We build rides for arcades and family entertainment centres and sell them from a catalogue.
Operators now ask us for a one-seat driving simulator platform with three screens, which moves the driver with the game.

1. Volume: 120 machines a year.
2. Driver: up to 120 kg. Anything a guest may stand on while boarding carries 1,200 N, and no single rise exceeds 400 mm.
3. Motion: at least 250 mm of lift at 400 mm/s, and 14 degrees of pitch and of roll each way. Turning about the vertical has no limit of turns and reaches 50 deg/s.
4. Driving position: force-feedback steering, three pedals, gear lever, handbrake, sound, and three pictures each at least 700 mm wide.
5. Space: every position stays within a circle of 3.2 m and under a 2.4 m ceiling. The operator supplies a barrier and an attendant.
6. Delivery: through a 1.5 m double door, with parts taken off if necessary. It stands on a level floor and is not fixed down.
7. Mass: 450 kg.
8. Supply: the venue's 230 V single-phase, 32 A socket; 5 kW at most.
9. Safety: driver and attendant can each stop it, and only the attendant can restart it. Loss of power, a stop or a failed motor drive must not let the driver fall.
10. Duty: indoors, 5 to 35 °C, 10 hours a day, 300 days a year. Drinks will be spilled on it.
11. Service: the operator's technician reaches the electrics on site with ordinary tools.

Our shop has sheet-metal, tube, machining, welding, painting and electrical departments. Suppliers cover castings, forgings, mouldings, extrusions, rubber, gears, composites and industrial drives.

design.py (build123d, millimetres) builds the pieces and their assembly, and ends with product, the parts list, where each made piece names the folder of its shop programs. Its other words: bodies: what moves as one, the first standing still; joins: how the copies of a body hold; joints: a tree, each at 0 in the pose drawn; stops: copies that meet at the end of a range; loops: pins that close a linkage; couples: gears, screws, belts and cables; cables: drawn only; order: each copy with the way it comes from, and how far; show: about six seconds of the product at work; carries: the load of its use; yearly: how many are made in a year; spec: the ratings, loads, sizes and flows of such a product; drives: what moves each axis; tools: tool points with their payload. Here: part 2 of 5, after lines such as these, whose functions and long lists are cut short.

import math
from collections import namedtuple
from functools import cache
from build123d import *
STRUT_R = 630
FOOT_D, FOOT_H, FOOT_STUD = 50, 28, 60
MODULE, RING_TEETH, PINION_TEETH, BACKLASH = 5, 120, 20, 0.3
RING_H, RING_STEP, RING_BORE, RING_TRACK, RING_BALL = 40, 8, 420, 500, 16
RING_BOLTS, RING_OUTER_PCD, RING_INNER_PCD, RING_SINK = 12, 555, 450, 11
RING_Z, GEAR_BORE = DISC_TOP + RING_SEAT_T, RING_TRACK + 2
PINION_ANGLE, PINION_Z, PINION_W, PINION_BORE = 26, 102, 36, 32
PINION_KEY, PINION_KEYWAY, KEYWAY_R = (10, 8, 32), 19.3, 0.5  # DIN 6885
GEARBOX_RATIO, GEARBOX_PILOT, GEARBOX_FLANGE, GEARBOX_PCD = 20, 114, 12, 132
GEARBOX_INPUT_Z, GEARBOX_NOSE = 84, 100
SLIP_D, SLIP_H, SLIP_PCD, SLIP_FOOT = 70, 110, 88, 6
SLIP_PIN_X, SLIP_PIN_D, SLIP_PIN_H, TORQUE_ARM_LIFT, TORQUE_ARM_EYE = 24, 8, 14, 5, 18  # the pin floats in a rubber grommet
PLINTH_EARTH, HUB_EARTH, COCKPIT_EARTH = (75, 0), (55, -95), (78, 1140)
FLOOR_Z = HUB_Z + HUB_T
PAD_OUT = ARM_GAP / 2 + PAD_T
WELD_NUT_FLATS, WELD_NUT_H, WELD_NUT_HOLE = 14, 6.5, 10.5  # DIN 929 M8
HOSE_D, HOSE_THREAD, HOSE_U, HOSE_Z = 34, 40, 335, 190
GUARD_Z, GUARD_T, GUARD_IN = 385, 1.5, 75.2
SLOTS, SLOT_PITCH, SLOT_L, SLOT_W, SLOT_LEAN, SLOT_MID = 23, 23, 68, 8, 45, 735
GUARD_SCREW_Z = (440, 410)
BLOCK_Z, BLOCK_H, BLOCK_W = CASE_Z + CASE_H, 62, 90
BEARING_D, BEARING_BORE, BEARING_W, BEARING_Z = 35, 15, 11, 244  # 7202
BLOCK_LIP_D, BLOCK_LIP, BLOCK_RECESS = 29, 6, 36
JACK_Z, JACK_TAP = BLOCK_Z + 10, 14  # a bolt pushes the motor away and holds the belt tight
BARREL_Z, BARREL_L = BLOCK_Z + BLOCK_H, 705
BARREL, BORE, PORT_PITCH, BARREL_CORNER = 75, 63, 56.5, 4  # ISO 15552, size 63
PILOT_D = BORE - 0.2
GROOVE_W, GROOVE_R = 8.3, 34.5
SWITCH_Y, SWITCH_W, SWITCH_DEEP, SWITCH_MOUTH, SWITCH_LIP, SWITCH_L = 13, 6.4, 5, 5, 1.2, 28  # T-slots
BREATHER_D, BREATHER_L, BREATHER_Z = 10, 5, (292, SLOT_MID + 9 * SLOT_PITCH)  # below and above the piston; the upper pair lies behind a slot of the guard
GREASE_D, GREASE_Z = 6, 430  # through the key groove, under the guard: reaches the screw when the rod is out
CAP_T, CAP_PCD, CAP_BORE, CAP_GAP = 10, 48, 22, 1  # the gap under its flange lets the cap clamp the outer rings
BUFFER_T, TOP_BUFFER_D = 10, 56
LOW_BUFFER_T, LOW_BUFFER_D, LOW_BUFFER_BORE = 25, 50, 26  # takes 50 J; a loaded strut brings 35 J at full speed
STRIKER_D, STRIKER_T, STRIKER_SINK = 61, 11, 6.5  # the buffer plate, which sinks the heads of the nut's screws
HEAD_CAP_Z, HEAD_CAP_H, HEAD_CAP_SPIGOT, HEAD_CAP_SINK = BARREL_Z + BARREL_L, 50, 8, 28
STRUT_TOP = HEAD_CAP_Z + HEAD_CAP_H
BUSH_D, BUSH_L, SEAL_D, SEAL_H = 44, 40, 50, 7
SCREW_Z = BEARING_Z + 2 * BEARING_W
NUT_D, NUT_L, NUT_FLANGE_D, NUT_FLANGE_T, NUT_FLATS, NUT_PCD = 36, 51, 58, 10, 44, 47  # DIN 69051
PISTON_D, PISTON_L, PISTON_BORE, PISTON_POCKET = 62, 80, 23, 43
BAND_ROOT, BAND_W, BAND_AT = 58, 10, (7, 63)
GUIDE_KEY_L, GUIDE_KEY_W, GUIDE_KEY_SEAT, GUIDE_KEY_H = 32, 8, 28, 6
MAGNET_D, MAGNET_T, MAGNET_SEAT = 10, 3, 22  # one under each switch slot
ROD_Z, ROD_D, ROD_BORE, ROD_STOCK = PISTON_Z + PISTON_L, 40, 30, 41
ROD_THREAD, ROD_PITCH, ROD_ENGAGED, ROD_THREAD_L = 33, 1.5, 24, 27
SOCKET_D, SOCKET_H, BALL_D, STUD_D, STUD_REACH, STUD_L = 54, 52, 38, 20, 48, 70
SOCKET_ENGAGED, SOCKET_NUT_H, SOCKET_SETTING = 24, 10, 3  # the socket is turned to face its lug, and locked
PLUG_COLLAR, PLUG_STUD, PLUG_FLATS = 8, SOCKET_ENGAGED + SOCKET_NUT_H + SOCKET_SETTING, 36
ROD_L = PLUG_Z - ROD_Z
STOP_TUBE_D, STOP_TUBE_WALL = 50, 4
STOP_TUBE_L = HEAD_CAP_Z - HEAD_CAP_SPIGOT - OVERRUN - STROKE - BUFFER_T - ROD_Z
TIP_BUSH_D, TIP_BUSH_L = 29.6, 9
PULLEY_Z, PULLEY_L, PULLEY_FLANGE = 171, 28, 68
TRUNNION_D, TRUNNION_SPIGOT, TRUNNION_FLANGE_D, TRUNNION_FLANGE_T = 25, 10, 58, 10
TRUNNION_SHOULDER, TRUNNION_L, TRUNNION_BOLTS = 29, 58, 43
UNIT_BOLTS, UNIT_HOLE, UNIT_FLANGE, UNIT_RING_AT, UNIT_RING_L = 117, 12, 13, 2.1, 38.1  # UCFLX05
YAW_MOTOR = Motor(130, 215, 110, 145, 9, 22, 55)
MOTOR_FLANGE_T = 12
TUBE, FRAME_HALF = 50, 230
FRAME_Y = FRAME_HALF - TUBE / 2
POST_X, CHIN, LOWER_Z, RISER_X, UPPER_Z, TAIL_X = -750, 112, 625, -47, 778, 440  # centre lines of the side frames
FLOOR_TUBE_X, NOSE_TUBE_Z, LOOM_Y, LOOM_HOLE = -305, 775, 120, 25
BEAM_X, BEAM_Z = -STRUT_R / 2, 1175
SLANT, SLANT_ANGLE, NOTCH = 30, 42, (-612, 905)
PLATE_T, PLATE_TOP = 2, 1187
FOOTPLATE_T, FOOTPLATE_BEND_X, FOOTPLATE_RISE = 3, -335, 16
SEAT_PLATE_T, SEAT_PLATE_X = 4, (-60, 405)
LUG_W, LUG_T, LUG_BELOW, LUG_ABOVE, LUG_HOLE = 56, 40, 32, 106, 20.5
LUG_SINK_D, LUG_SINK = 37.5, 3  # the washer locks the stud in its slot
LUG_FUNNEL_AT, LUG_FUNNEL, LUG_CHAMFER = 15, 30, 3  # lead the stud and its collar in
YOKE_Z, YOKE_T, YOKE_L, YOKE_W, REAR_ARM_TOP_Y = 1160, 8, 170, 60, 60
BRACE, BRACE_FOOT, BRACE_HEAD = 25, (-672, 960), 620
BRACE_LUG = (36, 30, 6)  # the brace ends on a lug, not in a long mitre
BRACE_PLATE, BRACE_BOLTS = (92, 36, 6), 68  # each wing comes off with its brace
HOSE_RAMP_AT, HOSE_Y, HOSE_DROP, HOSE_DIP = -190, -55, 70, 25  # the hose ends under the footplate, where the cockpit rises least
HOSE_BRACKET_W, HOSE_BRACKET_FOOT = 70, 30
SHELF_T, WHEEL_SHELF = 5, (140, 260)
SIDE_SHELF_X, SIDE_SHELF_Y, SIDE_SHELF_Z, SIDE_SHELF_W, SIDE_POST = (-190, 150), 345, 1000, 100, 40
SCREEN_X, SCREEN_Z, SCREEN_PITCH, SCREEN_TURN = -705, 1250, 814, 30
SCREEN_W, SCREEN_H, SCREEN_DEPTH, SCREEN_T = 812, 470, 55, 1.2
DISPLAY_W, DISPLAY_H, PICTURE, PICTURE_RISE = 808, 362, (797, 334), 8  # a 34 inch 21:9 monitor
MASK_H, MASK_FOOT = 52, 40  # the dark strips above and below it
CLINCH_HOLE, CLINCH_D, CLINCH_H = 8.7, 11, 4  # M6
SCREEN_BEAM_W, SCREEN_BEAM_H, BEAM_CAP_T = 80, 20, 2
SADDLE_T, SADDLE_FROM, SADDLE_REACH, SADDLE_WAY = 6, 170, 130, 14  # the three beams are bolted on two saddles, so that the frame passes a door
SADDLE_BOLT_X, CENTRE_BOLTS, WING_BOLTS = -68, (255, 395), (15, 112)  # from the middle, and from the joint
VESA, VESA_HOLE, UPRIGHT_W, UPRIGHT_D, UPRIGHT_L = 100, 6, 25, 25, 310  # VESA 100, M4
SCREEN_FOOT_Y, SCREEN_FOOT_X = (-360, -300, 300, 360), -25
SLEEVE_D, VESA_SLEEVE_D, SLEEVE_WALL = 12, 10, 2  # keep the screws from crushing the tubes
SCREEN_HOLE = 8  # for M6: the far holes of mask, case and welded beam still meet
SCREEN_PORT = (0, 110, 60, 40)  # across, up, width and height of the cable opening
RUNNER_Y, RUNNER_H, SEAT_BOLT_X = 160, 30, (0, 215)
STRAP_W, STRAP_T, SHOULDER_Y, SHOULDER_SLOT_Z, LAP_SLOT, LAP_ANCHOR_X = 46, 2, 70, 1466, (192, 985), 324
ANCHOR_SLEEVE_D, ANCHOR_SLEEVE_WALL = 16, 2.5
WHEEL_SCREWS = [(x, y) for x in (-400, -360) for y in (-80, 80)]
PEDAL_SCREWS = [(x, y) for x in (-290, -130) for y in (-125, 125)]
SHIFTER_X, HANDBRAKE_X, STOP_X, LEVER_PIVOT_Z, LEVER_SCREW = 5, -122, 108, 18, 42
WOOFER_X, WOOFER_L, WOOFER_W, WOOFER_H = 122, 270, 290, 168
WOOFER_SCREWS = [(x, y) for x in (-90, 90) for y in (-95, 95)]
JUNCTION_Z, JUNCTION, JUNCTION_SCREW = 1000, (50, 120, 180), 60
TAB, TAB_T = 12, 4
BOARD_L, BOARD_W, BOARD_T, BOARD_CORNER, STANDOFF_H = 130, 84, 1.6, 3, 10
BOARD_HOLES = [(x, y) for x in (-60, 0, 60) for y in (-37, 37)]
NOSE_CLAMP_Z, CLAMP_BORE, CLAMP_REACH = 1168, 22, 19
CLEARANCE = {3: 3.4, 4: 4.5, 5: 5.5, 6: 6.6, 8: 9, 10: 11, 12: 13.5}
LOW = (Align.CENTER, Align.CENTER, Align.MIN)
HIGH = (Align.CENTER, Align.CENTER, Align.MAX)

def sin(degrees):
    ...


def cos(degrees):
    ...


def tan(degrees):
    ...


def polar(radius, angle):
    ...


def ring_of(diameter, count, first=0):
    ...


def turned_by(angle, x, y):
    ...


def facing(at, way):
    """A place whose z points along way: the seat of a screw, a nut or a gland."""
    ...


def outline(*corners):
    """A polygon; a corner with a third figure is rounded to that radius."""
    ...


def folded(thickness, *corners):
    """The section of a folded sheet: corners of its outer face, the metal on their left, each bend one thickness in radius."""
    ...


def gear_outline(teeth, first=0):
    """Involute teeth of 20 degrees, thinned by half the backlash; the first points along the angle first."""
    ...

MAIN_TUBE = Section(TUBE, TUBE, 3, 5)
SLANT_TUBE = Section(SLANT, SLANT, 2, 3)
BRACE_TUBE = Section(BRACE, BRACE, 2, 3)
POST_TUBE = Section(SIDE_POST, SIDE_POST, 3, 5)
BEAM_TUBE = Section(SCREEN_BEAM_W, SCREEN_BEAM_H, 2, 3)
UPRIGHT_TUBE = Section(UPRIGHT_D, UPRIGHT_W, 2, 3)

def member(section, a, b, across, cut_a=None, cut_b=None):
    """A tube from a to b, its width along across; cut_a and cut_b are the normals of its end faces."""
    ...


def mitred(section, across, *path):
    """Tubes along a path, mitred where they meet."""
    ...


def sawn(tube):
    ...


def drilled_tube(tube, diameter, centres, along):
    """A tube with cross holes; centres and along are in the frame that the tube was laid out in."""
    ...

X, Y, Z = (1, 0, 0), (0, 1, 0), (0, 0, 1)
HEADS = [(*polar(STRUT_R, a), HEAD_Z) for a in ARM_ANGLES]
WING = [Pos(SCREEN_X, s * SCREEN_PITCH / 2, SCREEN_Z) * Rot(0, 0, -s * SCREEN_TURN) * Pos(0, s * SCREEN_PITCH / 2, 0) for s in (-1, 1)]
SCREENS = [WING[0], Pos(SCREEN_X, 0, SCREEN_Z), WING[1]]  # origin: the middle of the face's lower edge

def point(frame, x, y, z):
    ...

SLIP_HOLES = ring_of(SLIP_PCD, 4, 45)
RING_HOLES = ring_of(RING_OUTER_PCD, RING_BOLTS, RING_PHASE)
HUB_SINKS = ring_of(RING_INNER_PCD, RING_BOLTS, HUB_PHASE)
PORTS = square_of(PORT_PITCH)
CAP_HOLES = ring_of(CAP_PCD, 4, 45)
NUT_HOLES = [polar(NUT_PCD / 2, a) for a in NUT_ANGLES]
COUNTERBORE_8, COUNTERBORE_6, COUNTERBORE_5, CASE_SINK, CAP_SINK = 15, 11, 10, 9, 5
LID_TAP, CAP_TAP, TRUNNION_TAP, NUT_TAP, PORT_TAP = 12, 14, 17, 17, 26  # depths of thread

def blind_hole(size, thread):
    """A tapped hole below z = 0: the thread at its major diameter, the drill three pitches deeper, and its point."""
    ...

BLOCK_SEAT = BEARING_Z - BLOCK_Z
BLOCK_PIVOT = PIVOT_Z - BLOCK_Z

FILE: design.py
def make_bearing_block():
    with BuildPart() as block:
        Box(BARREL, BLOCK_W, BLOCK_H, align=LOW)
        bore = outline((0, 0), (BLOCK_RECESS / 2, 0), (BLOCK_RECESS / 2, BLOCK_SEAT - BLOCK_LIP), (BLOCK_LIP_D / 2, BLOCK_SEAT - BLOCK_LIP), (BLOCK_LIP_D / 2, BLOCK_SEAT),
                       (BEARING_D / 2, BLOCK_SEAT), (BEARING_D / 2, BLOCK_H - 0.5), (BEARING_D / 2 + 0.5, BLOCK_H), (0, BLOCK_H))
        revolve(Plane.XZ * bore, Axis.Z, mode=Mode.SUBTRACT)
        with Locations(*PORTS):
            Hole(CLEARANCE[8] / 2)
        with Locations(*[(x, y, BLOCK_H) for x, y in CAP_HOLES]):
            add(blind_hole(5, CAP_TAP), mode=Mode.SUBTRACT)
        with Locations(facing((-BARREL / 2, 0, JACK_Z - BLOCK_Z), (-1, 0, 0))):
            add(blind_hole(6, JACK_TAP), mode=Mode.SUBTRACT)
        for s in (-1, 1):
            with Locations(facing((0, s * BLOCK_W / 2, BLOCK_PIVOT), (0, s, 0))):
                Cylinder(TRUNNION_D / 2, TRUNNION_SPIGOT + 1, align=HIGH, mode=Mode.SUBTRACT)
                Cone(TRUNNION_D / 2, TRUNNION_D / 2 + 0.5, 0.5, align=HIGH, mode=Mode.SUBTRACT)
            with Locations(*[facing((0, s * BLOCK_W / 2, BLOCK_PIVOT + up * TRUNNION_BOLTS / 2), (0, s, 0)) for up in (-1, 1)]):
                add(blind_hole(8, TRUNNION_TAP), mode=Mode.SUBTRACT)
    return block.part


CAP_SPIGOT, CAP_SPIGOT_D = BARREL_Z - SCREW_Z, BEARING_D - 0.1
CAP_UNDER = [(CAP_SPIGOT_D / 2 - 0.5, -CAP_SPIGOT), (CAP_SPIGOT_D / 2, 0.5 - CAP_SPIGOT), (CAP_SPIGOT_D / 2, CAP_GAP), (PILOT_D / 2, CAP_GAP)]
CAP_RIM = [(PILOT_D / 2 - 1, CAP_T), (PILOT_D / 2, CAP_T - 1)]
CAP_INSIDE = [(BLOCK_LIP_D / 2, -CAP_SPIGOT), (BLOCK_LIP_D / 2, 2 - CAP_SPIGOT), (CAP_BORE / 2, 2 - CAP_SPIGOT), (CAP_BORE / 2, CAP_T)]


def make_bearing_cap():
    """Holds the screw's bearings down and centres the barrel."""
    with BuildPart() as cap:
        revolve(Plane.XZ * outline(*CAP_UNDER, *CAP_RIM[::-1], *CAP_INSIDE[::-1]), Axis.Z)
        with Locations(*[(x, y, CAP_T) for x, y in CAP_HOLES]):
            CounterBoreHole(CLEARANCE[5] / 2, COUNTERBORE_5 / 2, CAP_SINK)
    return cap.part


BARREL_TAPS = [((PORT_PITCH / 2, s * BARREL / 2, z), (0, s, 0)) for z in (GUARD_SCREW_Z[0], HEAD_CAP_Z - 40) for s in (-1, 1)] + [
    ((-BARREL / 2, s * PORT_PITCH / 2, z), (-1, 0, 0)) for z in (GUARD_SCREW_Z[1], HEAD_CAP_Z - 55) for s in (-1, 1)]
BREATHERS = [((0, s * BARREL / 2, z), (0, s, 0)) for z in BREATHER_Z for s in (-1, 1)]
PORT_D = 6.8


def barrel_section(bore=BORE):
    with BuildSketch() as section:
        RectangleRounded(BARREL, BARREL, BARREL_CORNER)
        Circle(bore / 2, mode=Mode.SUBTRACT)
        Rectangle(GROOVE_R, GROOVE_W, align=(Align.MIN, Align.CENTER), mode=Mode.SUBTRACT)  # for the guide key
        with Locations(*PORTS):
            Circle(PORT_D / 2, mode=Mode.SUBTRACT)
        with Locations(*[(SWITCH_DEEP - BARREL / 2, s * SWITCH_Y) for s in (-1, 1)]):  # for the limit switches and their leads
            Rectangle(SWITCH_DEEP - SWITCH_LIP, SWITCH_W, align=(Align.MAX, Align.CENTER), mode=Mode.SUBTRACT)
            Rectangle(SWITCH_DEEP, SWITCH_MOUTH, align=(Align.MAX, Align.CENTER), mode=Mode.SUBTRACT)
    return section.sketch


def make_barrel():
    with BuildPart() as barrel:
        extrude(barrel_section(), amount=BARREL_L)
        with Locations(*[(x, y, z) for x, y in PORTS for z in (0, BARREL_L)]):
            Cylinder(8 / 2, 2 * PORT_TAP, mode=Mode.SUBTRACT)
        with Locations(*[facing((x, y, z - BARREL_Z), out) for (x, y, z), out in BARREL_TAPS]):
            Cylinder(4 / 2, (BARREL - PORT_PITCH) / 2, align=HIGH, mode=Mode.SUBTRACT)
        with Locations(*[facing((x, y, z - BARREL_Z), out) for (x, y, z), out in BREATHERS]):
            Hole(BREATHER_D / 2, BARREL / 4)
        with Locations(facing((BARREL / 2, 0, GREASE_Z - BARREL_Z), X)):
            Hole(GREASE_D / 2, BARREL / 4)
    return barrel.part


HEAD_CAP_NECK, HEAD_CAP_SEAT = ROD_D + 1, BUSH_L - HEAD_CAP_SPIGOT


def make_head_cap():
    with BuildPart() as cap:
        with BuildSketch():
            RectangleRounded(BARREL, BARREL, BARREL_CORNER)
        extrude(amount=HEAD_CAP_H)
        Cylinder(PILOT_D / 2, HEAD_CAP_SPIGOT, align=HIGH)
        chamfer(cap.edges().sort_by(Axis.Z)[0], 0.5)
        bore = outline((0, -HEAD_CAP_SPIGOT), (BUSH_D / 2 + 0.5, -HEAD_CAP_SPIGOT), (BUSH_D / 2, 0.5 - HEAD_CAP_SPIGOT), (BUSH_D / 2, HEAD_CAP_SEAT), (HEAD_CAP_NECK / 2, HEAD_CAP_SEAT),
                       (HEAD_CAP_NECK / 2, HEAD_CAP_H - SEAL_H), (SEAL_D / 2, HEAD_CAP_H - SEAL_H), (SEAL_D / 2, HEAD_CAP_H), (0, HEAD_CAP_H))
        revolve(Plane.XZ * bore, Axis.Z, mode=Mode.SUBTRACT)
        with Locations(*[(x, y, HEAD_CAP_H) for x, y in PORTS]):
            CounterBoreHole(CLEARANCE[8] / 2, COUNTERBORE_8 / 2, HEAD_CAP_SINK, HEAD_CAP_H)
    return cap.part


THREAD_RELIEF, THREAD_DEPTH = 3, 1.2
NUT_SEAT, KEY_PLAY, MAGNET_POCKET = NUT_D + 0.05, 0.1, MAGNET_D + 0.1
MAGNETS = [facing((-MAGNET_SEAT, s * SWITCH_Y, PISTON_L / 2), (-1, 0, 0)) for s in (-1, 1)]
PISTON_INSIDE = [(NUT_SEAT / 2 + 0.5, 0), (NUT_SEAT / 2, 0.5), (NUT_SEAT / 2, PISTON_POCKET), (PISTON_BORE / 2, PISTON_POCKET)]


def threaded_end(size, shoulder, length):
    """(r, z) of a fine male thread, from its chamfer to its relief; a negative length points down."""
    root, out = size / 2 - THREAD_DEPTH, math.copysign(1, length)
    return [(root, shoulder + length), (size / 2, shoulder + length - out * THREAD_DEPTH), (size / 2, shoulder + out * THREAD_RELIEF), (root, shoulder + out * THREAD_RELIEF), (root, shoulder)]


PISTON_THREAD = threaded_end(ROD_THREAD, PISTON_L, ROD_ENGAGED)


def make_piston():
    grooves = [c for z in BAND_AT for c in ((PISTON_D / 2, z), (BAND_ROOT / 2, z), (BAND_ROOT / 2, z + BAND_W), (PISTON_D / 2, z + BAND_W))]
    with BuildPart() as piston:
        profile = outline((PISTON_D / 2 - 1, 0), (PISTON_D / 2, 1), *grooves, (PISTON_D / 2, PISTON_L - 1), (PISTON_D / 2 - 1, PISTON_L), *PISTON_THREAD[::-1],
                          (PISTON_BORE / 2, PISTON_L + ROD_ENGAGED), *PISTON_INSIDE[::-1])
        revolve(Plane.XZ * profile, Axis.Z)
        with Locations(*[facing((x, y, 0), (0, 0, -1)) for x, y in NUT_HOLES]):
            add(blind_hole(6, NUT_TAP), mode=Mode.SUBTRACT)
        with BuildSketch(Plane.YZ.offset(GUIDE_KEY_SEAT)):
            with Locations((0, PISTON_L / 2)):
                SlotOverall(GUIDE_KEY_L + KEY_PLAY, GUIDE_KEY_W + KEY_PLAY, rotation=90)
        extrude(amount=GUIDE_KEY_H, mode=Mode.SUBTRACT)
        with Locations(*MAGNETS):
            Cylinder(MAGNET_POCKET / 2, PISTON_D / 2 - MAGNET_SEAT, align=LOW, mode=Mode.SUBTRACT)
    return piston.part


def make_buffer_plate():
    """Lies under the ball nut's flange and meets the lower buffer. Origin: its face on the flange."""
    with BuildPart() as plate:
        add(ring(STRIKER_D, CAP_BORE, STRIKER_T))
        with Locations(*[(x, y, STRIKER_T) for x, y in NUT_HOLES]):
            CounterBoreHole(CLEARANCE[6] / 2, COUNTERBORE_6 / 2, STRIKER_SINK)
    return plate.part


def make_guide_key():
    with BuildPart() as key:
        with BuildSketch():
            SlotOverall(GUIDE_KEY_L, GUIDE_KEY_W, rotation=90)
        extrude(amount=GUIDE_KEY_H)
    return key.part


ROD_JOURNAL = ROD_D - 0.06  # f7 with its chrome
ROD_CORE, ROD_CORE_L, ROD_LEAD_IN = ROD_THREAD - ROD_PITCH, ROD_THREAD_L + 5, (0.7, 2)


def make_rod():
    """Both ends are screwed up with thread lock."""
    with BuildPart() as rod:
        end = [(ROD_BORE / 2, ROD_CORE_L), (ROD_CORE / 2, ROD_CORE_L), (ROD_CORE / 2, ROD_THREAD_L), (ROD_THREAD / 2, ROD_THREAD_L), (ROD_THREAD / 2, 0),
               (ROD_JOURNAL / 2 - ROD_LEAD_IN[0], 0), (ROD_JOURNAL / 2, ROD_LEAD_IN[1])]
        revolve(Plane.XZ * outline(*end, *[(r, ROD_L - z) for r, z in end[::-1]]), Axis.Z)
    return rod.part


PLUG_D = ROD_D - 0.5
PLUG_THREAD, STUD_THREAD = threaded_end(ROD_THREAD, 0, -ROD_ENGAGED), threaded_end(STUD_D, PLUG_COLLAR, PLUG_STUD)


def make_rod_plug():
    with BuildPart() as plug:
        revolve(Plane.XZ * outline((0, -ROD_ENGAGED), *PLUG_THREAD, (PLUG_D / 2, 0), (PLUG_D / 2, PLUG_COLLAR), *STUD_THREAD[::-1], (0, PLUG_COLLAR + PLUG_STUD)), Axis.Z)
        with Locations(*[(0, s * (PLUG_FLATS / 2 + 5), 0) for s in (-1, 1)]):
            Box(PLUG_D, 10, PLUG_COLLAR, align=LOW, mode=Mode.SUBTRACT)  # spanner flats
    return plug.part


def ring(outside, inside, height):
    with BuildPart() as part:
        with BuildSketch():
            Circle(outside / 2)
            Circle(inside / 2, mode=Mode.SUBTRACT)
        extrude(amount=height)
    return part.part


def make_stop_tube():
    return ring(STOP_TUBE_D, STOP_TUBE_D - 2 * STOP_TUBE_WALL, STOP_TUBE_L)


def make_lower_buffer():
    return ring(LOW_BUFFER_D, LOW_BUFFER_BORE, LOW_BUFFER_T)


def make_upper_buffer():
    return ring(TOP_BUFFER_D, ROD_D - 1.2, BUFFER_T)  # grips the rod


TIP_BUSH_BORE = BEARING_BORE + 0.1


def make_tip_bush():
    """Steadies the free end of the screw inside the rod."""
    with BuildPart() as bush:
        add(ring(TIP_BUSH_D, TIP_BUSH_BORE, TIP_BUSH_L))
        chamfer(bush.edges().filter_by(GeomType.CIRCLE).group_by(Axis.Z)[-1].sort_by(SortBy.RADIUS)[-1], 1)
    return bush.part


TRUNNION_JOURNAL = TRUNNION_D - 0.02
TRUNNION_NECK = PAD_OUT + UNIT_RING_AT - BLOCK_W / 2 - 1  # 1 short of the bearing, for the welded fork; the grub screws locate it
TRUNNION_HOLES = [(s * TRUNNION_BOLTS / 2, 0) for s in (-1, 1)]
TRUNNION_PIN = [(TRUNNION_JOURNAL / 2 - 1, TRUNNION_L), (TRUNNION_JOURNAL / 2, TRUNNION_L - 1), (TRUNNION_JOURNAL / 2, TRUNNION_NECK), (TRUNNION_SHOULDER / 2, TRUNNION_NECK),
                (TRUNNION_SHOULDER / 2, TRUNNION_FLANGE_T), (TRUNNION_FLANGE_D / 2, TRUNNION_FLANGE_T)]
TRUNNION_PILOT = [(TRUNNION_JOURNAL / 2 - 1, -TRUNNION_SPIGOT), (TRUNNION_JOURNAL / 2, 1 - TRUNNION_SPIGOT), (TRUNNION_JOURNAL / 2, 0), (TRUNNION_FLANGE_D / 2, 0)]


def make_trunnion():
    with BuildPart() as trunnion:
        revolve(Plane.XZ * outline((0, -TRUNNION_SPIGOT), *TRUNNION_PILOT, *TRUNNION_PIN[::-1], (0, TRUNNION_L)), Axis.Z)
        with Locations(*TRUNNION_HOLES):
            Hole(CLEARANCE[8] / 2)
    return trunnion.part


GUARD_OUT, GUARD_L = GUARD_IN / 2 + GUARD_T, STRUT_TOP - GUARD_Z
GUARD_SCREWS = [facing(tuple(Vector(at) + Vector(out) * (GUARD_T if out[0] else GUARD_OUT - BARREL / 2)), out) for at, out in BARREL_TAPS]


def make_strut_guard():
    slot_z = [SLOT_MID - GUARD_Z + (k - (SLOTS - 1) / 2) * SLOT_PITCH for k in range(SLOTS)]
    with BuildPart() as guard:
        extrude(folded(GUARD_T, (-BARREL / 2, -GUARD_OUT), (GUARD_OUT, -GUARD_OUT), (GUARD_OUT, GUARD_OUT), (-BARREL / 2, GUARD_OUT)), amount=GUARD_L, dir=Z)
        for plane, both in ((Plane.XZ, True), (Plane.YZ, False)):  # the slots rise inboard on both flanks
            with BuildSketch(plane):
                with Locations(*[(0, z) for z in slot_z]):
                    SlotOverall(SLOT_L, SLOT_W, rotation=-SLOT_LEAN)
            extrude(amount=GUARD_OUT + 1, both=both, mode=Mode.SUBTRACT)
        with Locations(*[Pos(0, 0, -GUARD_Z) * screw for screw in GUARD_SCREWS[:4]]):
            Hole(CLEARANCE[4] / 2, GUARD_T + 1)
    return guard.part


def make_guard_back():
    """Closes the guard inboard and on top."""
    back, lid = -BARREL / 2 - GUARD_T, GUARD_L + 2 * GUARD_T
    with BuildPart() as plate:
        extrude(Plane.XZ * folded(GUARD_T, (GUARD_OUT, lid), (back, lid), (back, 0)), amount=GUARD_OUT, both=True)
        with Locations((0, 0, GUARD_L)):
            Hole(ROD_D / 2 + 2)
        with Locations(*[Pos(0, 0, -GUARD_Z) * screw for screw in GUARD_SCREWS[4:]]):
            Hole(CLEARANCE[4] / 2, GUARD_T + 1)
    return plate.part


# ---------------------------------------------------------------- Cockpit frame: side members are laid out on y = 0
BEAM_UNDER = SCREEN_Z - SCREEN_BEAM_H
INNER_Y = FRAME_HALF - TUBE
FOOT_Z, UPPER_TOP = LOWER_Z + TUBE / 2, UPPER_Z + TUBE / 2
POST, CHIN_TUBE, LOWER_RAIL, RISER, SEAT_RAIL, TAIL_TUBE, _ = mitred(
    MAIN_TUBE, lambda along: X if abs(along.Y) > 0.5 else Y, (POST_X, 0, BEAM_UNDER - SADDLE_T), (POST_X, 0, LOWER_Z + CHIN), (POST_X + CHIN, 0, LOWER_Z), (RISER_X, 0, LOWER_Z),
    (RISER_X, 0, UPPER_Z), (TAIL_X, 0, UPPER_Z), (TAIL_X, 2 * FRAME_Y, UPPER_Z), (RISER_X, 2 * FRAME_Y, UPPER_Z))
RIGHT_SEAT_RAIL = SEAT_RAIL._replace(end=tuple(-angle for angle in SEAT_RAIL.end))
FLANKS = [Pos(0, s * FRAME_Y, 0) for s in (-1, 1)]
CROSS_TUBE = member(MAIN_TUBE, (0, -INNER_Y, 0), (0, INNER_Y, 0), X)
CROSS_AT, FLOOR_AT = [(POST_X, 0, NOSE_TUBE_Z), (RISER_X, 0, UPPER_Z)], [(FLOOR_TUBE_X, 0, LOWER_Z), (RISER_X - TUBE, 0, LOWER_Z)]
SLANTS = [Pos(0, s * (FRAME_HALF - SLANT / 2), 0) for s in (-1, 1)]
SLANT_DROP = SLANT / 2 / cos(SLANT_ANGLE)
SLANT_FOOT_X = NOTCH[0] + (NOTCH[1] - FOOT_Z) / tan(SLANT_ANGLE)


def under_slant(x):
    """Height of the upper slant's lower edge."""
    return NOTCH[1] + (x - NOTCH[0]) * tan(SLANT_ANGLE)


UPPER_SLANT = member(SLANT_TUBE, *[(x, 0, under_slant(x) + SLANT_DROP) for x in (POST_X + TUBE / 2, BEAM_X - TUBE / 2)], Y, X, X)
FORK_X = NOTCH[0] - SLANT_DROP / 2 / tan(SLANT_ANGLE)
LOWER_SLANT = member(SLANT_TUBE, (SLANT_FOOT_X - SLANT / 2 / sin(SLANT_ANGLE), 0, FOOT_Z), (FORK_X, 0, under_slant(FORK_X)), Y, Z, (-sin(SLANT_ANGLE), 0, cos(SLANT_ANGLE)))
STAY_Z = PLATE_TOP - SLANT / 2
STAY_END_X = NOTCH[0] + (STAY_Z - 2 * SLANT_DROP - NOTCH[1]) / tan(SLANT_ANGLE)
TOP_STAY = member(SLANT_TUBE, (POST_X + TUBE / 2, 0, STAY_Z), (STAY_END_X, 0, STAY_Z), Y, X, (-sin(SLANT_ANGLE), 0, cos(SLANT_ANGLE)))
BEAM_HALF = HEADS[1][1] - STUD_REACH - LUG_T
WHEEL_BEAM = member(MAIN_TUBE, (BEAM_X, -BEAM_HALF, BEAM_Z), (BEAM_X, BEAM_HALF, BEAM_Z), X)
REAR_LUG_X = STRUT_R - STUD_REACH - LUG_T / 2
REAR_ARM_FOOT = (TAIL_X - 6, FRAME_Y - 10)
REAR_ARMS = [member(POST_TUBE, (REAR_ARM_FOOT[0], s * REAR_ARM_FOOT[1], UPPER_TOP), (REAR_LUG_X, s * REAR_ARM_TOP_Y, YOKE_Z), X, Z, Z) for s in (-1, 1)]
MITRE_BACK = SCREEN_BEAM_W / 2 * tan(SCREEN_TURN / 2)
LEFT_BEAM, CENTRE_BEAM, _ = mitred(BEAM_TUBE, lambda along: X, *[point(frame, -SCREEN_BEAM_W / 2, y, -SCREEN_BEAM_H / 2) for frame, y in (
    (SCREENS[0], 2 - SCREEN_PITCH / 2), (SCREENS[1], -SCREEN_PITCH / 2 - MITRE_BACK), (SCREENS[1], SCREEN_PITCH / 2 + MITRE_BACK), (SCREENS[2], SCREEN_PITCH / 2 - 2))])
UPRIGHT = member(UPRIGHT_TUBE, (-SCREEN_DEPTH - UPRIGHT_D / 2, 0, 0), (-SCREEN_DEPTH - UPRIGHT_D / 2, 0, UPRIGHT_L), X)
VESA_Z = [SCREEN_H / 2 + s * VESA / 2 for s in (-1, 1)]
SHELF_ARM, SHELF_POST = mitred(POST_TUBE, lambda along: X, (SHIFTER_X, FRAME_HALF, UPPER_Z), (SHIFTER_X, SIDE_SHELF_Y, UPPER_Z), (SHIFTER_X, SIDE_SHELF_Y, SIDE_SHELF_Z))
SHOULDER_BOLTS = [(TAIL_X, FRAME_Y + s * SHOULDER_Y, UPPER_Z) for s in (-1, 1)]


def brace(side):
    """A brace from its plate on the side plate up to a lug under a wing of the screen beam, and that lug's place."""
    foot = Vector(BRACE_FOOT[0], side * (FRAME_HALF + PLATE_T + BRACE_PLATE[2]), BRACE_FOOT[1])
    head = Vector(point(WING[side > 0], -SCREEN_BEAM_W / 2, side * (BRACE_HEAD - SCREEN_PITCH / 2), -SCREEN_BEAM_H - BRACE_LUG[1] / 2))
    level = Vector(head.X - foot.X, head.Y - foot.Y, 0).normalized()
    across = Vector(-level.Y, level.X, 0)
    return member(BRACE_TUBE, tuple(foot), tuple(head), tuple(across), Y, tuple(level)), Plane(head, x_dir=across, z_dir=level).location


BRACES, BRACE_LUGS = zip(brace(-1), brace(1))


def screen_foot_holes(screen):
    return [point(screen, SCREEN_FOOT_X, y, -SCREEN_BEAM_H / 2) for y in SCREEN_FOOT_Y]


def saddle_bolts(side):
    """On top of the beams, behind the cases: two in the centre beam, then two in a wing."""
    return ([SCREENS[1] * Pos(SADDLE_BOLT_X, side * y, 0) for y in CENTRE_BOLTS]
            + [WING[side > 0] * Pos(SADDLE_BOLT_X, side * (y - SCREEN_PITCH / 2), 0) for y in WING_BOLTS])


def beam_bolt_holes(bolts):
    return [point(bolt, 0, 0, -SCREEN_BEAM_H / 2) for bolt in bolts]


# Cross holes of the tubes: diameter, centres, direction
TUBE_HOLES = {"seat rail": (ANCHOR_SLEEVE_D, [(LAP_ANCHOR_X, 0, UPPER_Z)], Y), "tail tube": (ANCHOR_SLEEVE_D, SHOULDER_BOLTS, X),
              "left beam": (SLEEVE_D, screen_foot_holes(SCREENS[0]) + beam_bolt_holes(saddle_bolts(-1)[2:]), Z),
              "centre beam": (SLEEVE_D, screen_foot_holes(SCREENS[1]) + beam_bolt_holes(saddle_bolts(-1)[:2] + saddle_bolts(1)[:2]), Z),
              "floor tube": (LOOM_HOLE, [(0, LOOM_Y, 0)], X), "upright": (VESA_SLEEVE_D, [(-SCREEN_DEPTH - UPRIGHT_D / 2, 0, z) for z in VESA_Z], X)}


def make_front_post():
    return sawn(POST)


def make_chin_tube():
    return sawn(CHIN_TUBE)


def make_lower_rail():
    return sawn(LOWER_RAIL)


def make_riser():
    return sawn(RISER)


def make_left_seat_rail():
    return drilled_tube(SEAT_RAIL, *TUBE_HOLES["seat rail"])


def make_right_seat_rail():
    return drilled_tube(RIGHT_SEAT_RAIL, *TUBE_HOLES["seat rail"])


def make_tail_tube():
    return drilled_tube(TAIL_TUBE, *TUBE_HOLES["tail tube"])


def make_cross_tube():
    return sawn(CROSS_TUBE)


def make_floor_tube():
    return drilled_tube(CROSS_TUBE, *TUBE_HOLES["floor tube"])


def make_upper_slant():
    return sawn(UPPER_SLANT)


def make_lower_slant():
    return sawn(LOWER_SLANT)


def make_top_stay():
    """Takes the wheel beam's thrust behind the side plate's upper edge"""
    return sawn(TOP_STAY)


def make_wheel_beam():
    return sawn(WHEEL_BEAM)


def make_left_rear_arm():
    return sawn(REAR_ARMS[0])


def make_right_rear_arm():
    return sawn(REAR_ARMS[1])


def make_centre_screen_beam():
    return drilled_tube(CENTRE_BEAM, *TUBE_HOLES["centre beam"])


def make_wing_screen_beam():
    return drilled_tube(LEFT_BEAM, *TUBE_HOLES["left beam"])


def make_screen_upright():
    return drilled_tube(UPRIGHT, *TUBE_HOLES["upright"])


def make_beam_sleeve():
    return ring(SLEEVE_D, SLEEVE_D - 2 * SLEEVE_WALL, SCREEN_BEAM_H)


def make_upright_sleeve():
    return ring(VESA_SLEEVE_D, VESA_SLEEVE_D - 2 * SLEEVE_WALL, UPRIGHT_D)


def make_anchor_sleeve():
    return ring(ANCHOR_SLEEVE_D, ANCHOR_SLEEVE_D - 2 * ANCHOR_SLEEVE_WALL, TUBE)


def make_left_brace():
    return sawn(BRACES[0])


def make_right_brace():
    return sawn(BRACES[1])


def make_shelf_arm():
    return sawn(SHELF_ARM)


def make_shelf_post():
    return sawn(SHELF_POST)


def plain_plate(length, width, thickness, corner, holes=()):
    """A rectangle about the origin with round holes (x, y, diameter)."""
    with BuildPart() as plate:
        with BuildSketch():
            RectangleRounded(length, width, corner) if corner else Rectangle(length, width)
            for x, y, diameter in holes:
                with Locations((x, y)):
                    Circle(diameter / 2, mode=Mode.SUBTRACT)
        extrude(amount=thickness)
    return plate.part


def make_brace_lug():
    return plain_plate(*BRACE_LUG, 0)


BRACE_TAPS = {6: [(s * BRACE_BOLTS / 2, 0) for s in (-1, 1)]}


def make_brace_plate():
    return plain_plate(*BRACE_PLATE, 6, [(x, y, 6) for x, y in BRACE_TAPS[6]])


SADDLE = Pos(SCREEN_X, -SCREEN_PITCH / 2, BEAM_UNDER - SADDLE_T)  # under the left joint of the screens


def on_saddle(at):
    return at[0] - SADDLE.position.X, at[1] - SADDLE.position.Y


SADDLE_TAPS = {6: [on_saddle(at) for at in beam_bolt_holes(saddle_bolts(-1))]}


def make_beam_saddle():
    """Caps a front post, and splices the centre beam to a wing."""
    root, back = SCREEN_PITCH / 2 - SADDLE_FROM, -SCREEN_BEAM_W
    tip = [(*turned_by(SCREEN_TURN, x, -SADDLE_REACH), 6) for x in (back, 0)]
    with BuildPart() as saddle:
        with BuildSketch():
            add(outline((0, 0), (0, root, 6), (back, root, 6), (back, back * tan(SCREEN_TURN / 2)), *tip))
            with Locations(*SADDLE_TAPS[6]):
                Circle(6 / 2, mode=Mode.SUBTRACT)
            with Locations(*[on_saddle(at) for at in screen_foot_holes(SCREENS[0])[2:] + screen_foot_holes(SCREENS[1])[:2]]):
                Circle(SADDLE_WAY / 2, mode=Mode.SUBTRACT)  # for the heads of the screens' screws
        extrude(amount=SADDLE_T)
    return saddle.part


def make_beam_cap():
    return plain_plate(SCREEN_BEAM_W, SCREEN_BEAM_H, BEAM_CAP_T, BEAM_TUBE.r)


WHEEL_SHELF_X = BEAM_X + TUBE / 2 - 6 - WHEEL_SHELF[0] / 2


def make_wheel_shelf():
    return plain_plate(*WHEEL_SHELF, SHELF_T, 10, [(x - WHEEL_SHELF_X, y, CLEARANCE[6]) for x, y in WHEEL_SCREWS])


SIDE_SHELF_MID = sum(SIDE_SHELF_X) / 2
LEVER_SCREWS_X = [x + s * LEVER_SCREW for x in (SHIFTER_X, HANDBRAKE_X) for s in (-1, 1)]


def make_side_shelf():
    holes = [(x - SIDE_SHELF_MID, 0, CLEARANCE[6]) for x in LEVER_SCREWS_X] + [(STOP_X - SIDE_SHELF_MID, 0, 22.3)]
    return plain_plate(SIDE_SHELF_X[1] - SIDE_SHELF_X[0], SIDE_SHELF_W, SHELF_T, 15, holes)


SEAT_PLATE_MID = sum(SEAT_PLATE_X) / 2
SEAT_BOLTS = [(x, s * RUNNER_Y) for x in SEAT_BOLT_X for s in (-1, 1)]
SEAT_CABLE_HOLE = (370, 0, LOOM_HOLE)

def make_seat_plate():
    holes = [(x, y, CLEARANCE[8]) for x, y in SEAT_BOLTS] + [(WOOFER_X + x, y, CLEARANCE[6]) for x, y in WOOFER_SCREWS] + [SEAT_CABLE_HOLE]
    return plain_plate(SEAT_PLATE_X[1] - SEAT_PLATE_X[0], 2 * FRAME_Y + 20, SEAT_PLATE_T, 10, [(x - SEAT_PLATE_MID, y, d) for x, y, d in holes])


def make_yoke_plate():
    """Ties the two rear arms to the rear lug, which stands through it."""
    with BuildPart() as plate:
        with BuildSketch():
            RectangleRounded(YOKE_W, YOKE_L, 10)
            with Locations((0.2, 0)):  # the lug lies against the inboard edge
                Rectangle(LUG_T + 0.4, LUG_W + 0.4, mode=Mode.SUBTRACT)
        extrude(amount=YOKE_T)
    return plate.part


LUG_MID = (LUG_ABOVE - LUG_BELOW) / 2
LUG_MOUTH = [(LUG_HOLE / 2 + drop * tan(LUG_FUNNEL), -LUG_FUNNEL_AT - drop) for drop in (0, LUG_BELOW - LUG_FUNNEL_AT)]


def make_head_lug():
    """A saddle that drops over the ball stud. Origin: where the stud's collar seats; y is up."""
    with BuildPart() as lug:
        with BuildSketch():
            with Locations((0, LUG_MID)):
                SlotOverall(LUG_ABOVE + LUG_BELOW, LUG_W, rotation=90)
        extrude(amount=LUG_T)
        chamfer(lug.edges().group_by(Axis.Z)[0], LUG_CHAMFER)
        with BuildSketch():
            with Locations((0, -LUG_BELOW / 2)):
                SlotCenterToCenter(LUG_BELOW, LUG_HOLE, rotation=90)
            add(outline(*[(-x, y) for x, y in LUG_MOUTH], *LUG_MOUTH[::-1]))
        extrude(amount=LUG_T, mode=Mode.SUBTRACT)
        with Locations((0, 0, LUG_T)):
            Hole(LUG_SINK_D / 2, LUG_SINK)
    return lug.part


NOSE_X, KEEL_Z = POST_X - TUBE / 2, LOWER_Z - TUBE / 2
CHIN_TOP, CHIN_FOOT = LOWER_Z + CHIN - TUBE / 2 * tan(22.5), POST_X + CHIN - TUBE / 2 * tan(22.5)
SIDE_WINDOW = [(-722, 790, 10), (-622, 672, 10), (-400, 662, 4), (-632, 862, 10)]
STARS = [(-662, 1098, 58), (-612, 1030, 36)]  # x, z, span
SIDE_SLOT, SIDE_HOLE = (-672, 908, 96, 8), (-708, 913, 16)


def make_side_plate():
    """Drawn in the cockpit's x and z, about the notch."""
    local = lambda x, z, *rounding: (x - NOTCH[0], z - NOTCH[1], *rounding)
    beam = BEAM_X - TUBE / 2
    with BuildPart() as plate:
        with BuildSketch():
            add(outline(local(NOSE_X, PLATE_TOP), local(NOSE_X, CHIN_TOP), local(CHIN_FOOT, KEEL_Z), local(SLANT_FOOT_X, KEEL_Z), local(SLANT_FOOT_X, FOOT_Z),
                        local(*NOTCH), local(beam, under_slant(beam)), local(beam, PLATE_TOP)))
            add(outline(*[local(*corner) for corner in SIDE_WINDOW]), mode=Mode.SUBTRACT)
            for x, z, span in STARS:
                with Locations(local(x, z)):
                    for turn in (-45, 45):
                        SlotOverall(span, span / 4, rotation=turn, mode=Mode.SUBTRACT)
            with Locations(local(*SIDE_SLOT[:2])):
                SlotOverall(*SIDE_SLOT[2:], rotation=SLANT_ANGLE, mode=Mode.SUBTRACT)
            with Locations(local(*SIDE_HOLE[:2])):
                Circle(SIDE_HOLE[2] / 2, mode=Mode.SUBTRACT)
            with Locations(*[local(BRACE_FOOT[0] + x, BRACE_FOOT[1]) for x, _ in BRACE_TAPS[6]]):
                Circle(CLEARANCE[6] / 2, mode=Mode.SUBTRACT)
        extrude(amount=PLATE_T)
    return plate.part


NOSE = Pos(NOSE_X - PLATE_T, 0, CHIN_TOP - PLATE_T * tan(22.5))  # the nose plate's bend, outside
CHIN_L = (CHIN_FOOT - NOSE_X) / cos(45) - 4
NOSE_SLOTS = [(y, z) for y in (-140, -100, 100, 140) for z in (170, 290)]  # air slots
JUNCTION_SCREWS = [facing((0, 0, JUNCTION_Z + s * JUNCTION_SCREW - NOSE.position.Z), (-1, 0, 0)) for s in (-1, 1)]
CLAMP_SCREW = facing((0, 0, NOSE_CLAMP_Z - NOSE.position.Z), (-1, 0, 0))
EARTH_SCREW = facing((0, COCKPIT_EARTH[0], COCKPIT_EARTH[1] - NOSE.position.Z), (-1, 0, 0))


def make_nose_plate():
    with BuildPart() as plate:
        section = folded(PLATE_T, (0, PLATE_TOP - NOSE.position.Z), (0, 0), (CHIN_L * cos(45), -CHIN_L * sin(45)))
        extrude(Plane.XZ * section, amount=FRAME_HALF - 8, both=True)
        with BuildSketch(Plane.YZ):
            with Locations(*NOSE_SLOTS):
                SlotOverall(104, 20, rotation=90)
        extrude(amount=PLATE_T, mode=Mode.SUBTRACT)
        with Locations(*JUNCTION_SCREWS, CLAMP_SCREW, EARTH_SCREW):
            Hole(CLEARANCE[5] / 2, PLATE_T + 1)
    return plate.part


FOOTWELL = Pos(FOOTPLATE_BEND_X, 0, FOOT_Z + FOOTPLATE_T)  # the footplate's bend, on top
RAMP = Rot(0, FOOTPLATE_RISE, 0)
RAMP_L = (FOOTPLATE_BEND_X - POST_X - TUBE / 2 - FOOTPLATE_T * sin(FOOTPLATE_RISE)) / cos(FOOTPLATE_RISE)
RAMP_CABLE_AT, RAMP_CABLE_HOLES = 38 - RAMP_L, ((40, 40), (-30, LOOM_HOLE))  # across and diameter, for the hose's leads and for the loom
HOSE_BRACKET = Pos(point(FOOTWELL * RAMP, HOSE_RAMP_AT, HOSE_Y, -FOOTPLATE_T)) * Rot(0, -HOSE_DIP, 0)  # its plate hangs along -z, the gland on its -x side
BRACKET_GLAND = facing((-FOOTPLATE_T, 0, -HOSE_DROP), (-1, 0, 0))


def make_footplate():
    heel = RISER_X - TUBE / 2 - 6 - FOOTPLATE_BEND_X
    with BuildPart() as plate:
        section = folded(FOOTPLATE_T, (heel, 0), (0, 0), (-RAMP_L * cos(FOOTPLATE_RISE), RAMP_L * sin(FOOTPLATE_RISE)))
        extrude(Plane.XZ * section, amount=INNER_Y - 1, both=True)
        with BuildSketch():
            with Locations((heel / 2 + 10, 0)):
                Rectangle(heel - 20, 2 * FRAME_HALF - 14)  # the flat part lies over the rails
        extrude(amount=-FOOTPLATE_T)
        with BuildSketch(Plane(RAMP)):
            with Locations(*PEDAL_SCREWS):
                Circle(CLEARANCE[6] / 2)
            for y, diameter in RAMP_CABLE_HOLES:
                with Locations((RAMP_CABLE_AT, y)):
                    Circle(diameter / 2)
        extrude(amount=-FOOTPLATE_T, mode=Mode.SUBTRACT)
    return plate.part


def make_hose_bracket():
    """Origin: the bend, outside."""
    foot = polar(HOSE_BRACKET_FOOT, 180 - HOSE_DIP - FOOTPLATE_RISE)
    with BuildPart() as bracket:
        extrude(Plane.XZ * folded(FOOTPLATE_T, (0, -HOSE_DROP - 32), (0, 0), foot), amount=HOSE_BRACKET_W / 2, both=True)
        with Locations(BRACKET_GLAND):
            Hole(HOSE_THREAD / 2 + 0.25, FOOTPLATE_T + 1)
    return bracket.part


VESA_AT = [(s * VESA / 2, z) for s in (-1, 1) for z in VESA_Z]


def make_screen_case():
    """A tray folded on four sides. Origin: the middle of the lower front edge."""
    back, bend = -SCREEN_DEPTH, 2 * SCREEN_T
    with BuildPart() as case:
        extrude(Plane.XZ * folded(SCREEN_T, (0, SCREEN_H), (back, SCREEN_H), (back, 0), (0, 0)), amount=SCREEN_W / 2 - bend, both=True)
        extrude(Plane.XY.offset(bend) * folded(SCREEN_T, (0, SCREEN_W / 2), (back, SCREEN_W / 2), (back, -SCREEN_W / 2), (0, -SCREEN_W / 2)), amount=SCREEN_H - 2 * bend, dir=Z)
        with BuildSketch(Plane.YZ.offset(back)):
            with Locations(*VESA_AT):
                Circle(VESA_HOLE / 2)
            with Locations(SCREEN_PORT[:2]):
                RectangleRounded(*SCREEN_PORT[2:], 8)
            with Locations((-260, 380), (260, 380)):
                with GridLocations(20, 0, 8, 1):
                    SlotOverall(70, 6, rotation=90)  # vents
        extrude(amount=SCREEN_T, mode=Mode.SUBTRACT)
        with Locations(*[(SCREEN_FOOT_X, y, SCREEN_T) for y in SCREEN_FOOT_Y]):
            Hole(SCREEN_HOLE / 2, SCREEN_T + 1)
        with Locations(*[(SCREEN_FOOT_X, y, SCREEN_H) for y in SCREEN_FOOT_Y]):
            Hole(CLEARANCE[6] / 2, SCREEN_T + 1)
    return case.part


def make_screen_mask():
    """Closes the case above or below the monitor, and carries the nuts of the case's screws. Origin: the middle of its bend, outside."""
    with BuildPart() as mask:
        extrude(Plane.XZ * folded(SCREEN_T, (-MASK_FOOT, 0), (0, 0), (0, MASK_H)), amount=DISPLAY_W / 2, both=True)
        with Locations(*[(SCREEN_FOOT_X, y, SCREEN_T) for y in SCREEN_FOOT_Y]):
            Hole(CLINCH_HOLE / 2, SCREEN_T + 1)
    return mask.part


def make_brake_board():
    return plain_plate(BOARD_L, BOARD_W, BOARD_T, BOARD_CORNER, [(x, y, 3.2) for x, y in BOARD_HOLES])


# ---------------------------------------------------------------- Standard fasteners
HEADS_OF = {"ISO4762": {3: (5.5, 3, 2.5), 4: (7, 4, 3), 5: (8.5, 5, 4), 6: (10, 6, 5), 8: (13, 8, 6), 10: (16, 10, 8)},  # diameter, height, key
            "ISO7380": {4: (7.6, 2.2, 2.5), 5: (9.5, 2.75, 3), 6: (10.5, 3.3, 4), 8: (14, 4.4, 5)},
            "ISO10642": {5: (11.2, 3.1, 3), 10: (22.4, 6.2, 6)},
            "ISO4017": {6: (10, 4, 0), 10: (16, 6.4, 0)}, "ISO4026": {6: (6, 4, 3)}}
NUTS_OF = {"ISO4032": {5: (8, 4.7), 6: (10, 5.2), 12: (18, 10.8)}, "ISO4035": {12: (18, 6), 20: (30, SOCKET_NUT_H)}, "ISO7040": {10: (16, 8.4), 20: (30, 18)}}  # across flats, height
WASHERS = {4: (4.3, 9, 0.8), 5: (5.3, 10, 1), 10: (10.5, 20, 2), 20: (21, 37, 3)}


def hexagon(flats):
    with BuildSketch() as sketch:
        RegularPolygon(flats / 2, 6, major_radius=False)
    return sketch.sketch


def hex_nut(size, flats, height):
    with BuildPart() as nut:
        extrude(hexagon(flats), amount=height)
        Hole(size / 2)
    return nut.part


@cache
def fastener(designation):
    standard, thread = designation.split()
    size, length = (*map(float, thread[1:].split("x")), 0)[:2]
    if standard == "ISO7089":
        bore, outside, thickness = WASHERS[size]
        return ring(outside, bore, thickness)
    with BuildPart() as part:
        if standard in NUTS_OF:
            flats, height = NUTS_OF[standard][size]
            add(hex_nut(size, flats, height))
            if standard == "ISO7040":
                with Locations((0, 0, height)):
                    add(ring(flats - 2, size, 0.3 * size))
        else:
            head, high, key = HEADS_OF[standard][size]
            r = head / 2
            crown = {"ISO4762": [(size / 2, 0), (r, 0), (r, 0.9 * high), (r - 0.1 * high, high), (0, high)],
                     "ISO7380": [(size / 2, 0), (r, 0), (r, 0.15 * high), (0.8 * r, 0.62 * high), (0.45 * r, high), (0, high)],
                     "ISO10642": [(size / 2, -high), (r, 0), (0, 0)], "ISO4017": [(size / 2, 0), (0, 0)], "ISO4026": [(size / 2, 0), (0, 0)]}[standard]
            revolve(Plane.XZ * outline((0, -length), (size / 2 - 0.5, -length), (size / 2, 0.5 - length), *crown), Axis.Z)
            if key:
                extrude(Plane.XY.offset(crown[-1][1]) * hexagon(key), amount=-0.55 * high, mode=Mode.SUBTRACT)
            else:
                extrude(hexagon(head), amount=high)
    return part.part


def make_clinch_nut():
    return lathed((3, -0.9), (CLINCH_HOLE / 2, -0.9), (CLINCH_HOLE / 2, 0), (CLINCH_D / 2, 0), (CLINCH_D / 2, CLINCH_H), (3, CLINCH_H))


def parallel_key(width, height, length):
    """DIN 6885 A along z, its underside on x = 0."""
    with BuildPart() as key:
        with BuildSketch(Plane.YZ):
            SlotOverall(length, width, rotation=90)
        extrude(amount=height)
    return key.part


def lathed(*corners):
    """A round body from (r, z) corners."""
    with BuildPart() as part:
        revolve(Plane.XZ * outline(*corners), Axis.Z)
    return part.part


# ---------------------------------------------------------------- Bought units of the base
def make_levelling_foot():
    with BuildPart() as foot:
        add(lathed((0, -FOOT_H), (FOOT_D / 2, -FOOT_H), (FOOT_D / 2, 4 - FOOT_H), (12, -14), (5, -13), (5, 0), (6, 0), (6, FOOT_STUD - 1), (5, FOOT_STUD), (0, FOOT_STUD)))
        extrude(hexagon(17), amount=-7)
    return foot.part


def make_weld_nut():
    with BuildPart() as nut:
        add(hex_nut(8, WELD_NUT_FLATS, WELD_NUT_H))
        with Locations((0, 0, -0.8)):
            add(ring(WELD_NUT_HOLE - 0.2, 8, 0.8))  # pilot
    return nut.part


def grommet(hole, bore, panel):
    """Snaps into a panel that lies below z = 0."""
    r, flange, lip = hole / 2, hole / 2 + 2.5, 2
    return lathed((bore / 2, -panel - lip), (flange, -panel - lip), (flange, -panel), (r, -panel), (r, 0), (flange, 0), (flange, lip), (bore / 2, lip))


def cable_bush(hole, length):
    """Presses into a plate that lies below z = 0."""
    bore, r = hole / 2 - 3, hole / 2 + 0.3
    return lathed((bore, -length), (r, -length), (r, 0), (r + 3, 0), (r + 3, 2), (bore, 2, 1.5))


def make_slewing_gear():
    height = RING_H - RING_STEP
    with BuildPart() as gear:
        extrude(Plane.XY.offset(PINION_Z - RING_Z) * gear_outline(RING_TEETH, PINION_ANGLE + 180 / RING_TEETH), amount=height - (PINION_Z - RING_Z), dir=Z)
        Cylinder(MODULE * RING_TEETH / 2 - 10, height, align=LOW)
        Hole(GEAR_BORE / 2)
        with Locations((0, 0, RING_H / 2)):
            Torus(RING_TRACK / 2, RING_BALL / 2 + 0.05, mode=Mode.SUBTRACT)
        with Locations(*[(x, y, height) for x, y in RING_HOLES]):
            CounterBoreHole(CLEARANCE[10] / 2, 9, RING_SINK)
    return gear.part


def make_slewing_race():
    with BuildPart() as race:
        with Locations((0, 0, RING_STEP)):
            add(ring(RING_TRACK - 2, RING_BORE, RING_H - RING_STEP))
        with Locations((0, 0, RING_H / 2)):
            Torus(RING_TRACK / 2, RING_BALL / 2)
        with Locations(*[(x, y, RING_H) for x, y in HUB_SINKS]):
            Hole(10 / 2, 26)
    return race.part


def make_slip_ring_stem():
    with BuildPart() as stem:
        add(lathed((14, 0), (50, 0), (50, SLIP_FOOT), (20, SLIP_FOOT), (20, 30), (23, 30), (23, 80), (20, 80), (20, 92), (0, 92), (0, 20), (14, 20)))
        with Locations(*SLIP_HOLES):
            Hole(CLEARANCE[5] / 2)
    return stem.part


def make_slip_ring_housing():
    with BuildPart() as housing:
        add(lathed((20.05, 16), (SLIP_D / 2, 16), (SLIP_D / 2, SLIP_H), (0, SLIP_H), (0, 93), (20.05, 93), (20.05, 80.05), (23.5, 80.05), (23.5, 29.95), (20.05, 29.95)))
        with Locations((SLIP_PIN_X, 0, SLIP_H)):
            Cylinder(SLIP_PIN_D / 2, SLIP_PIN_H, align=LOW)
        chamfer(housing.edges().sort_by(Axis.Z)[-1], 1)
    return housing.part


GLAND_THREAD_L = 15


def gland(thread, flats, height, bore):
    with BuildPart() as body:
        add(lathed((bore / 2, -GLAND_THREAD_L), (thread / 2, -GLAND_THREAD_L), (thread / 2, 0), (flats / 2 - 1, 0), (flats / 2 - 1, height - 4), (flats / 2 - 4, height), (bore / 2, height)))
        with BuildSketch():
            add(hexagon(flats))
            Circle(bore / 2, mode=Mode.SUBTRACT)
        extrude(amount=6)
    return body.part


def make_stop_socket():
    return lathed((4, -12), (8, -12), (8, 0), (9.5, 0), (9.5, 2), (8, 2), (8, 9), (4, 9))


def make_stop_plug():
    return lathed((0, 9), (8, 9), (8, 3), (9.25, 3), (9.25, 12), (7.5, 12), (7.5, 34, 3), (0, 34))


def make_home_sensor():
    return lathed((0, 0), (5.2, 0), (5.2, 3), (6, 3), (6, 68), (4, 68), (4, 76), (0, 76))


def make_gearbox_case():
    axis = Pos(0, 0, GEARBOX_INPUT_Z) * Rot(0, 90, 0)
    with BuildPart() as case:
        add(lathed((0, -8), (GEARBOX_PILOT / 2, -8), (GEARBOX_PILOT / 2, 0), (75, 0), (75, GEARBOX_FLANGE), (54, GEARBOX_FLANGE), (54, 134), (48, 140), (0, 140)))
        with Locations(axis):
            Cylinder(38, GEARBOX_NOSE - 20, align=LOW)
        with BuildSketch(Plane(axis).offset(GEARBOX_NOSE)):
            RectangleRounded(YAW_MOTOR.flange, YAW_MOTOR.flange, 12)
        extrude(amount=-20)
        add(lathed((0, -8), (22.55, -8), (22.55, 19.95), (30.5, 19.95), (30.5, 40.05), (22.55, 40.05), (22.55, 111), (0, 111)), mode=Mode.SUBTRACT)
        with Locations(axis):
            add(lathed((0, 0), (20.05, 0), (20.05, 59.95), (25.5, 59.95), (25.5, 75.05), (20.05, 75.05), (20.05, GEARBOX_NOSE - 4),
                       (YAW_MOTOR.pilot / 2 + 0.02, GEARBOX_NOSE - 4), (YAW_MOTOR.pilot / 2 + 0.02, GEARBOX_NOSE), (0, GEARBOX_NOSE)), mode=Mode.SUBTRACT)
        with Locations(*[axis * Pos(x, y, GEARBOX_NOSE) for x, y in ring_of(YAW_MOTOR.pcd, 4, 45)]):
            Hole(8 / 2, 18)
        with Locations(*[(x, y, GEARBOX_FLANGE) for x, y in ring_of(GEARBOX_PCD, 4, 45)]):
            Cylinder(CLEARANCE[8] / 2, GEARBOX_FLANGE, align=HIGH, mode=Mode.SUBTRACT)
    return case.part


PINION_KEY_AT = Pos(PINION_BORE / 2 - 5, 0, PINION_W / 2)


def make_gearbox_output():
    """Origin: the pinion's underside."""
    floor, r = FLOOR_Z - PINION_Z, PINION_BORE / 2 - 0.01
    with BuildPart() as shaft:
        add(lathed((0, 26), (5, 26), (5, 0.3), (r - 0.8, 0.3), (r, 1), (r, PINION_W), (22.5, PINION_W), (22.5, floor + 20), (30, floor + 20), (30, floor + 40), (22.5, floor + 40), (22.5, floor + 110), (0, floor + 110)))
        with Locations(PINION_KEY_AT):
            add(parallel_key(*PINION_KEY), mode=Mode.SUBTRACT)
    return shaft.part


YAW_KEY, YAW_KEY_AT = (6, 6, 36), Pos(YAW_MOTOR.shaft / 2 - 3.5, 0, -33)


def make_gearbox_input():
    """Origin: the motor's face."""
    r, nose = YAW_MOTOR.shaft / 2, GEARBOX_NOSE
    deep = YAW_MOTOR.shaft_l + 1
    with BuildPart() as shaft:
        add(lathed((0, 23.5 - nose), (20, 23.5 - nose), (20, 60 - nose), (25, 60 - nose), (25, 75 - nose), (20, 75 - nose), (20, -10), (r, -10), (r, -deep), (0, -deep)))
        Box(YAW_KEY_AT.position.X + YAW_KEY[1] + 0.3, YAW_KEY[0] + 0.02, deep, align=(Align.MIN, Align.CENTER, Align.MAX), mode=Mode.SUBTRACT)
    return shaft.part


MOTOR_COLLAR = BLOCK_Z - PULLEY_Z - PULLEY_L  # the shaft's shoulder, below the flange
MOTOR_PLUGS, MOTOR_PLUG_BACK, MOTOR_PLUG_L = ((-15, 14), (15, 11)), 25, 16  # power, encoder: across, radius


def motor_case(motor):
    """Servo motor: its flange seats on z = 0, the shaft points down, the plugs toward -x."""
    holes, neck, drum = ring_of(motor.pcd, 4, 45), motor.shaft / 2 + 2.55, 0.27 * motor.flange
    with BuildPart() as case:
        with BuildSketch():
            RectangleRounded(motor.flange, motor.flange, 0.07 * motor.flange)
        extrude(amount=motor.length)
        chamfer(case.edges().group_by(Axis.Z)[-1], 2)
        with Locations(*[(x * 1.12, y * 1.12, MOTOR_FLANGE_T) for x, y in holes]):
            Cylinder(0.165 * motor.flange, motor.length, align=LOW, mode=Mode.SUBTRACT)  # flutes for the screws
        Cylinder(motor.pilot / 2, 3, align=HIGH)
        with Locations(*holes):
            Hole(motor.hole / 2)
        for across, radius in MOTOR_PLUGS:
            with Locations(facing((3 - motor.flange / 2, across, motor.length - MOTOR_PLUG_BACK), (-1, 0, 0))):
                Cylinder(radius, MOTOR_PLUG_L + 3, align=LOW)
        add(lathed((0, -3), (neck, -3), (neck, 19.95), (drum + 0.5, 19.95), (drum + 0.5, 0.6 * motor.length + 0.05), (neck, 0.6 * motor.length + 0.05),
                   (neck, motor.length - 19), (0, motor.length - 19)), mode=Mode.SUBTRACT)
    return case.part


def motor_rotor(motor):
    r, neck, drum = motor.shaft / 2, motor.shaft / 2 + 2.5, 0.27 * motor.flange
    return lathed((0, -motor.shaft_l), (r - 0.5, -motor.shaft_l), (r, 0.5 - motor.shaft_l), (r, -MOTOR_COLLAR), (neck, -MOTOR_COLLAR), (neck, 20), (drum, 20),
                  (drum, 0.6 * motor.length), (neck, 0.6 * motor.length), (neck, motor.length - 20), (0, motor.length - 20))


def make_yaw_rotor():
    with BuildPart() as rotor:
        add(motor_rotor(YAW_MOTOR))
        with Locations(YAW_KEY_AT):
            add(parallel_key(*YAW_KEY), mode=Mode.SUBTRACT)
    return rotor.part


def boxed_unit(size, tabs, plugs):
    """An electrical unit on its back, with screw tabs, and plugs (x, y, length, width) on its front."""
    length, width, height = size
    along_x = abs(tabs[0][0]) > length / 2
    with BuildPart() as unit:
        Box(length, width, height, align=LOW)
        chamfer(unit.edges().group_by(Axis.Z)[-1], 1.5)
        Box(length + 2 * TAB * along_x, width + 2 * TAB * (not along_x), TAB_T, align=LOW)
        with Locations(*tabs):
            Hole(CLEARANCE[5] / 2)
        for x, y, long, wide in plugs:
            with Locations((x, y, height)):
                Box(long, wide, PLUG_H, align=LOW)
    return unit.part


PLUG_H = 10
DRIVE_PLUGS = {name: 24 * n - 60 for n, name in enumerate(("mains", "stop", "control", "encoder", "motor", "resistor"))}
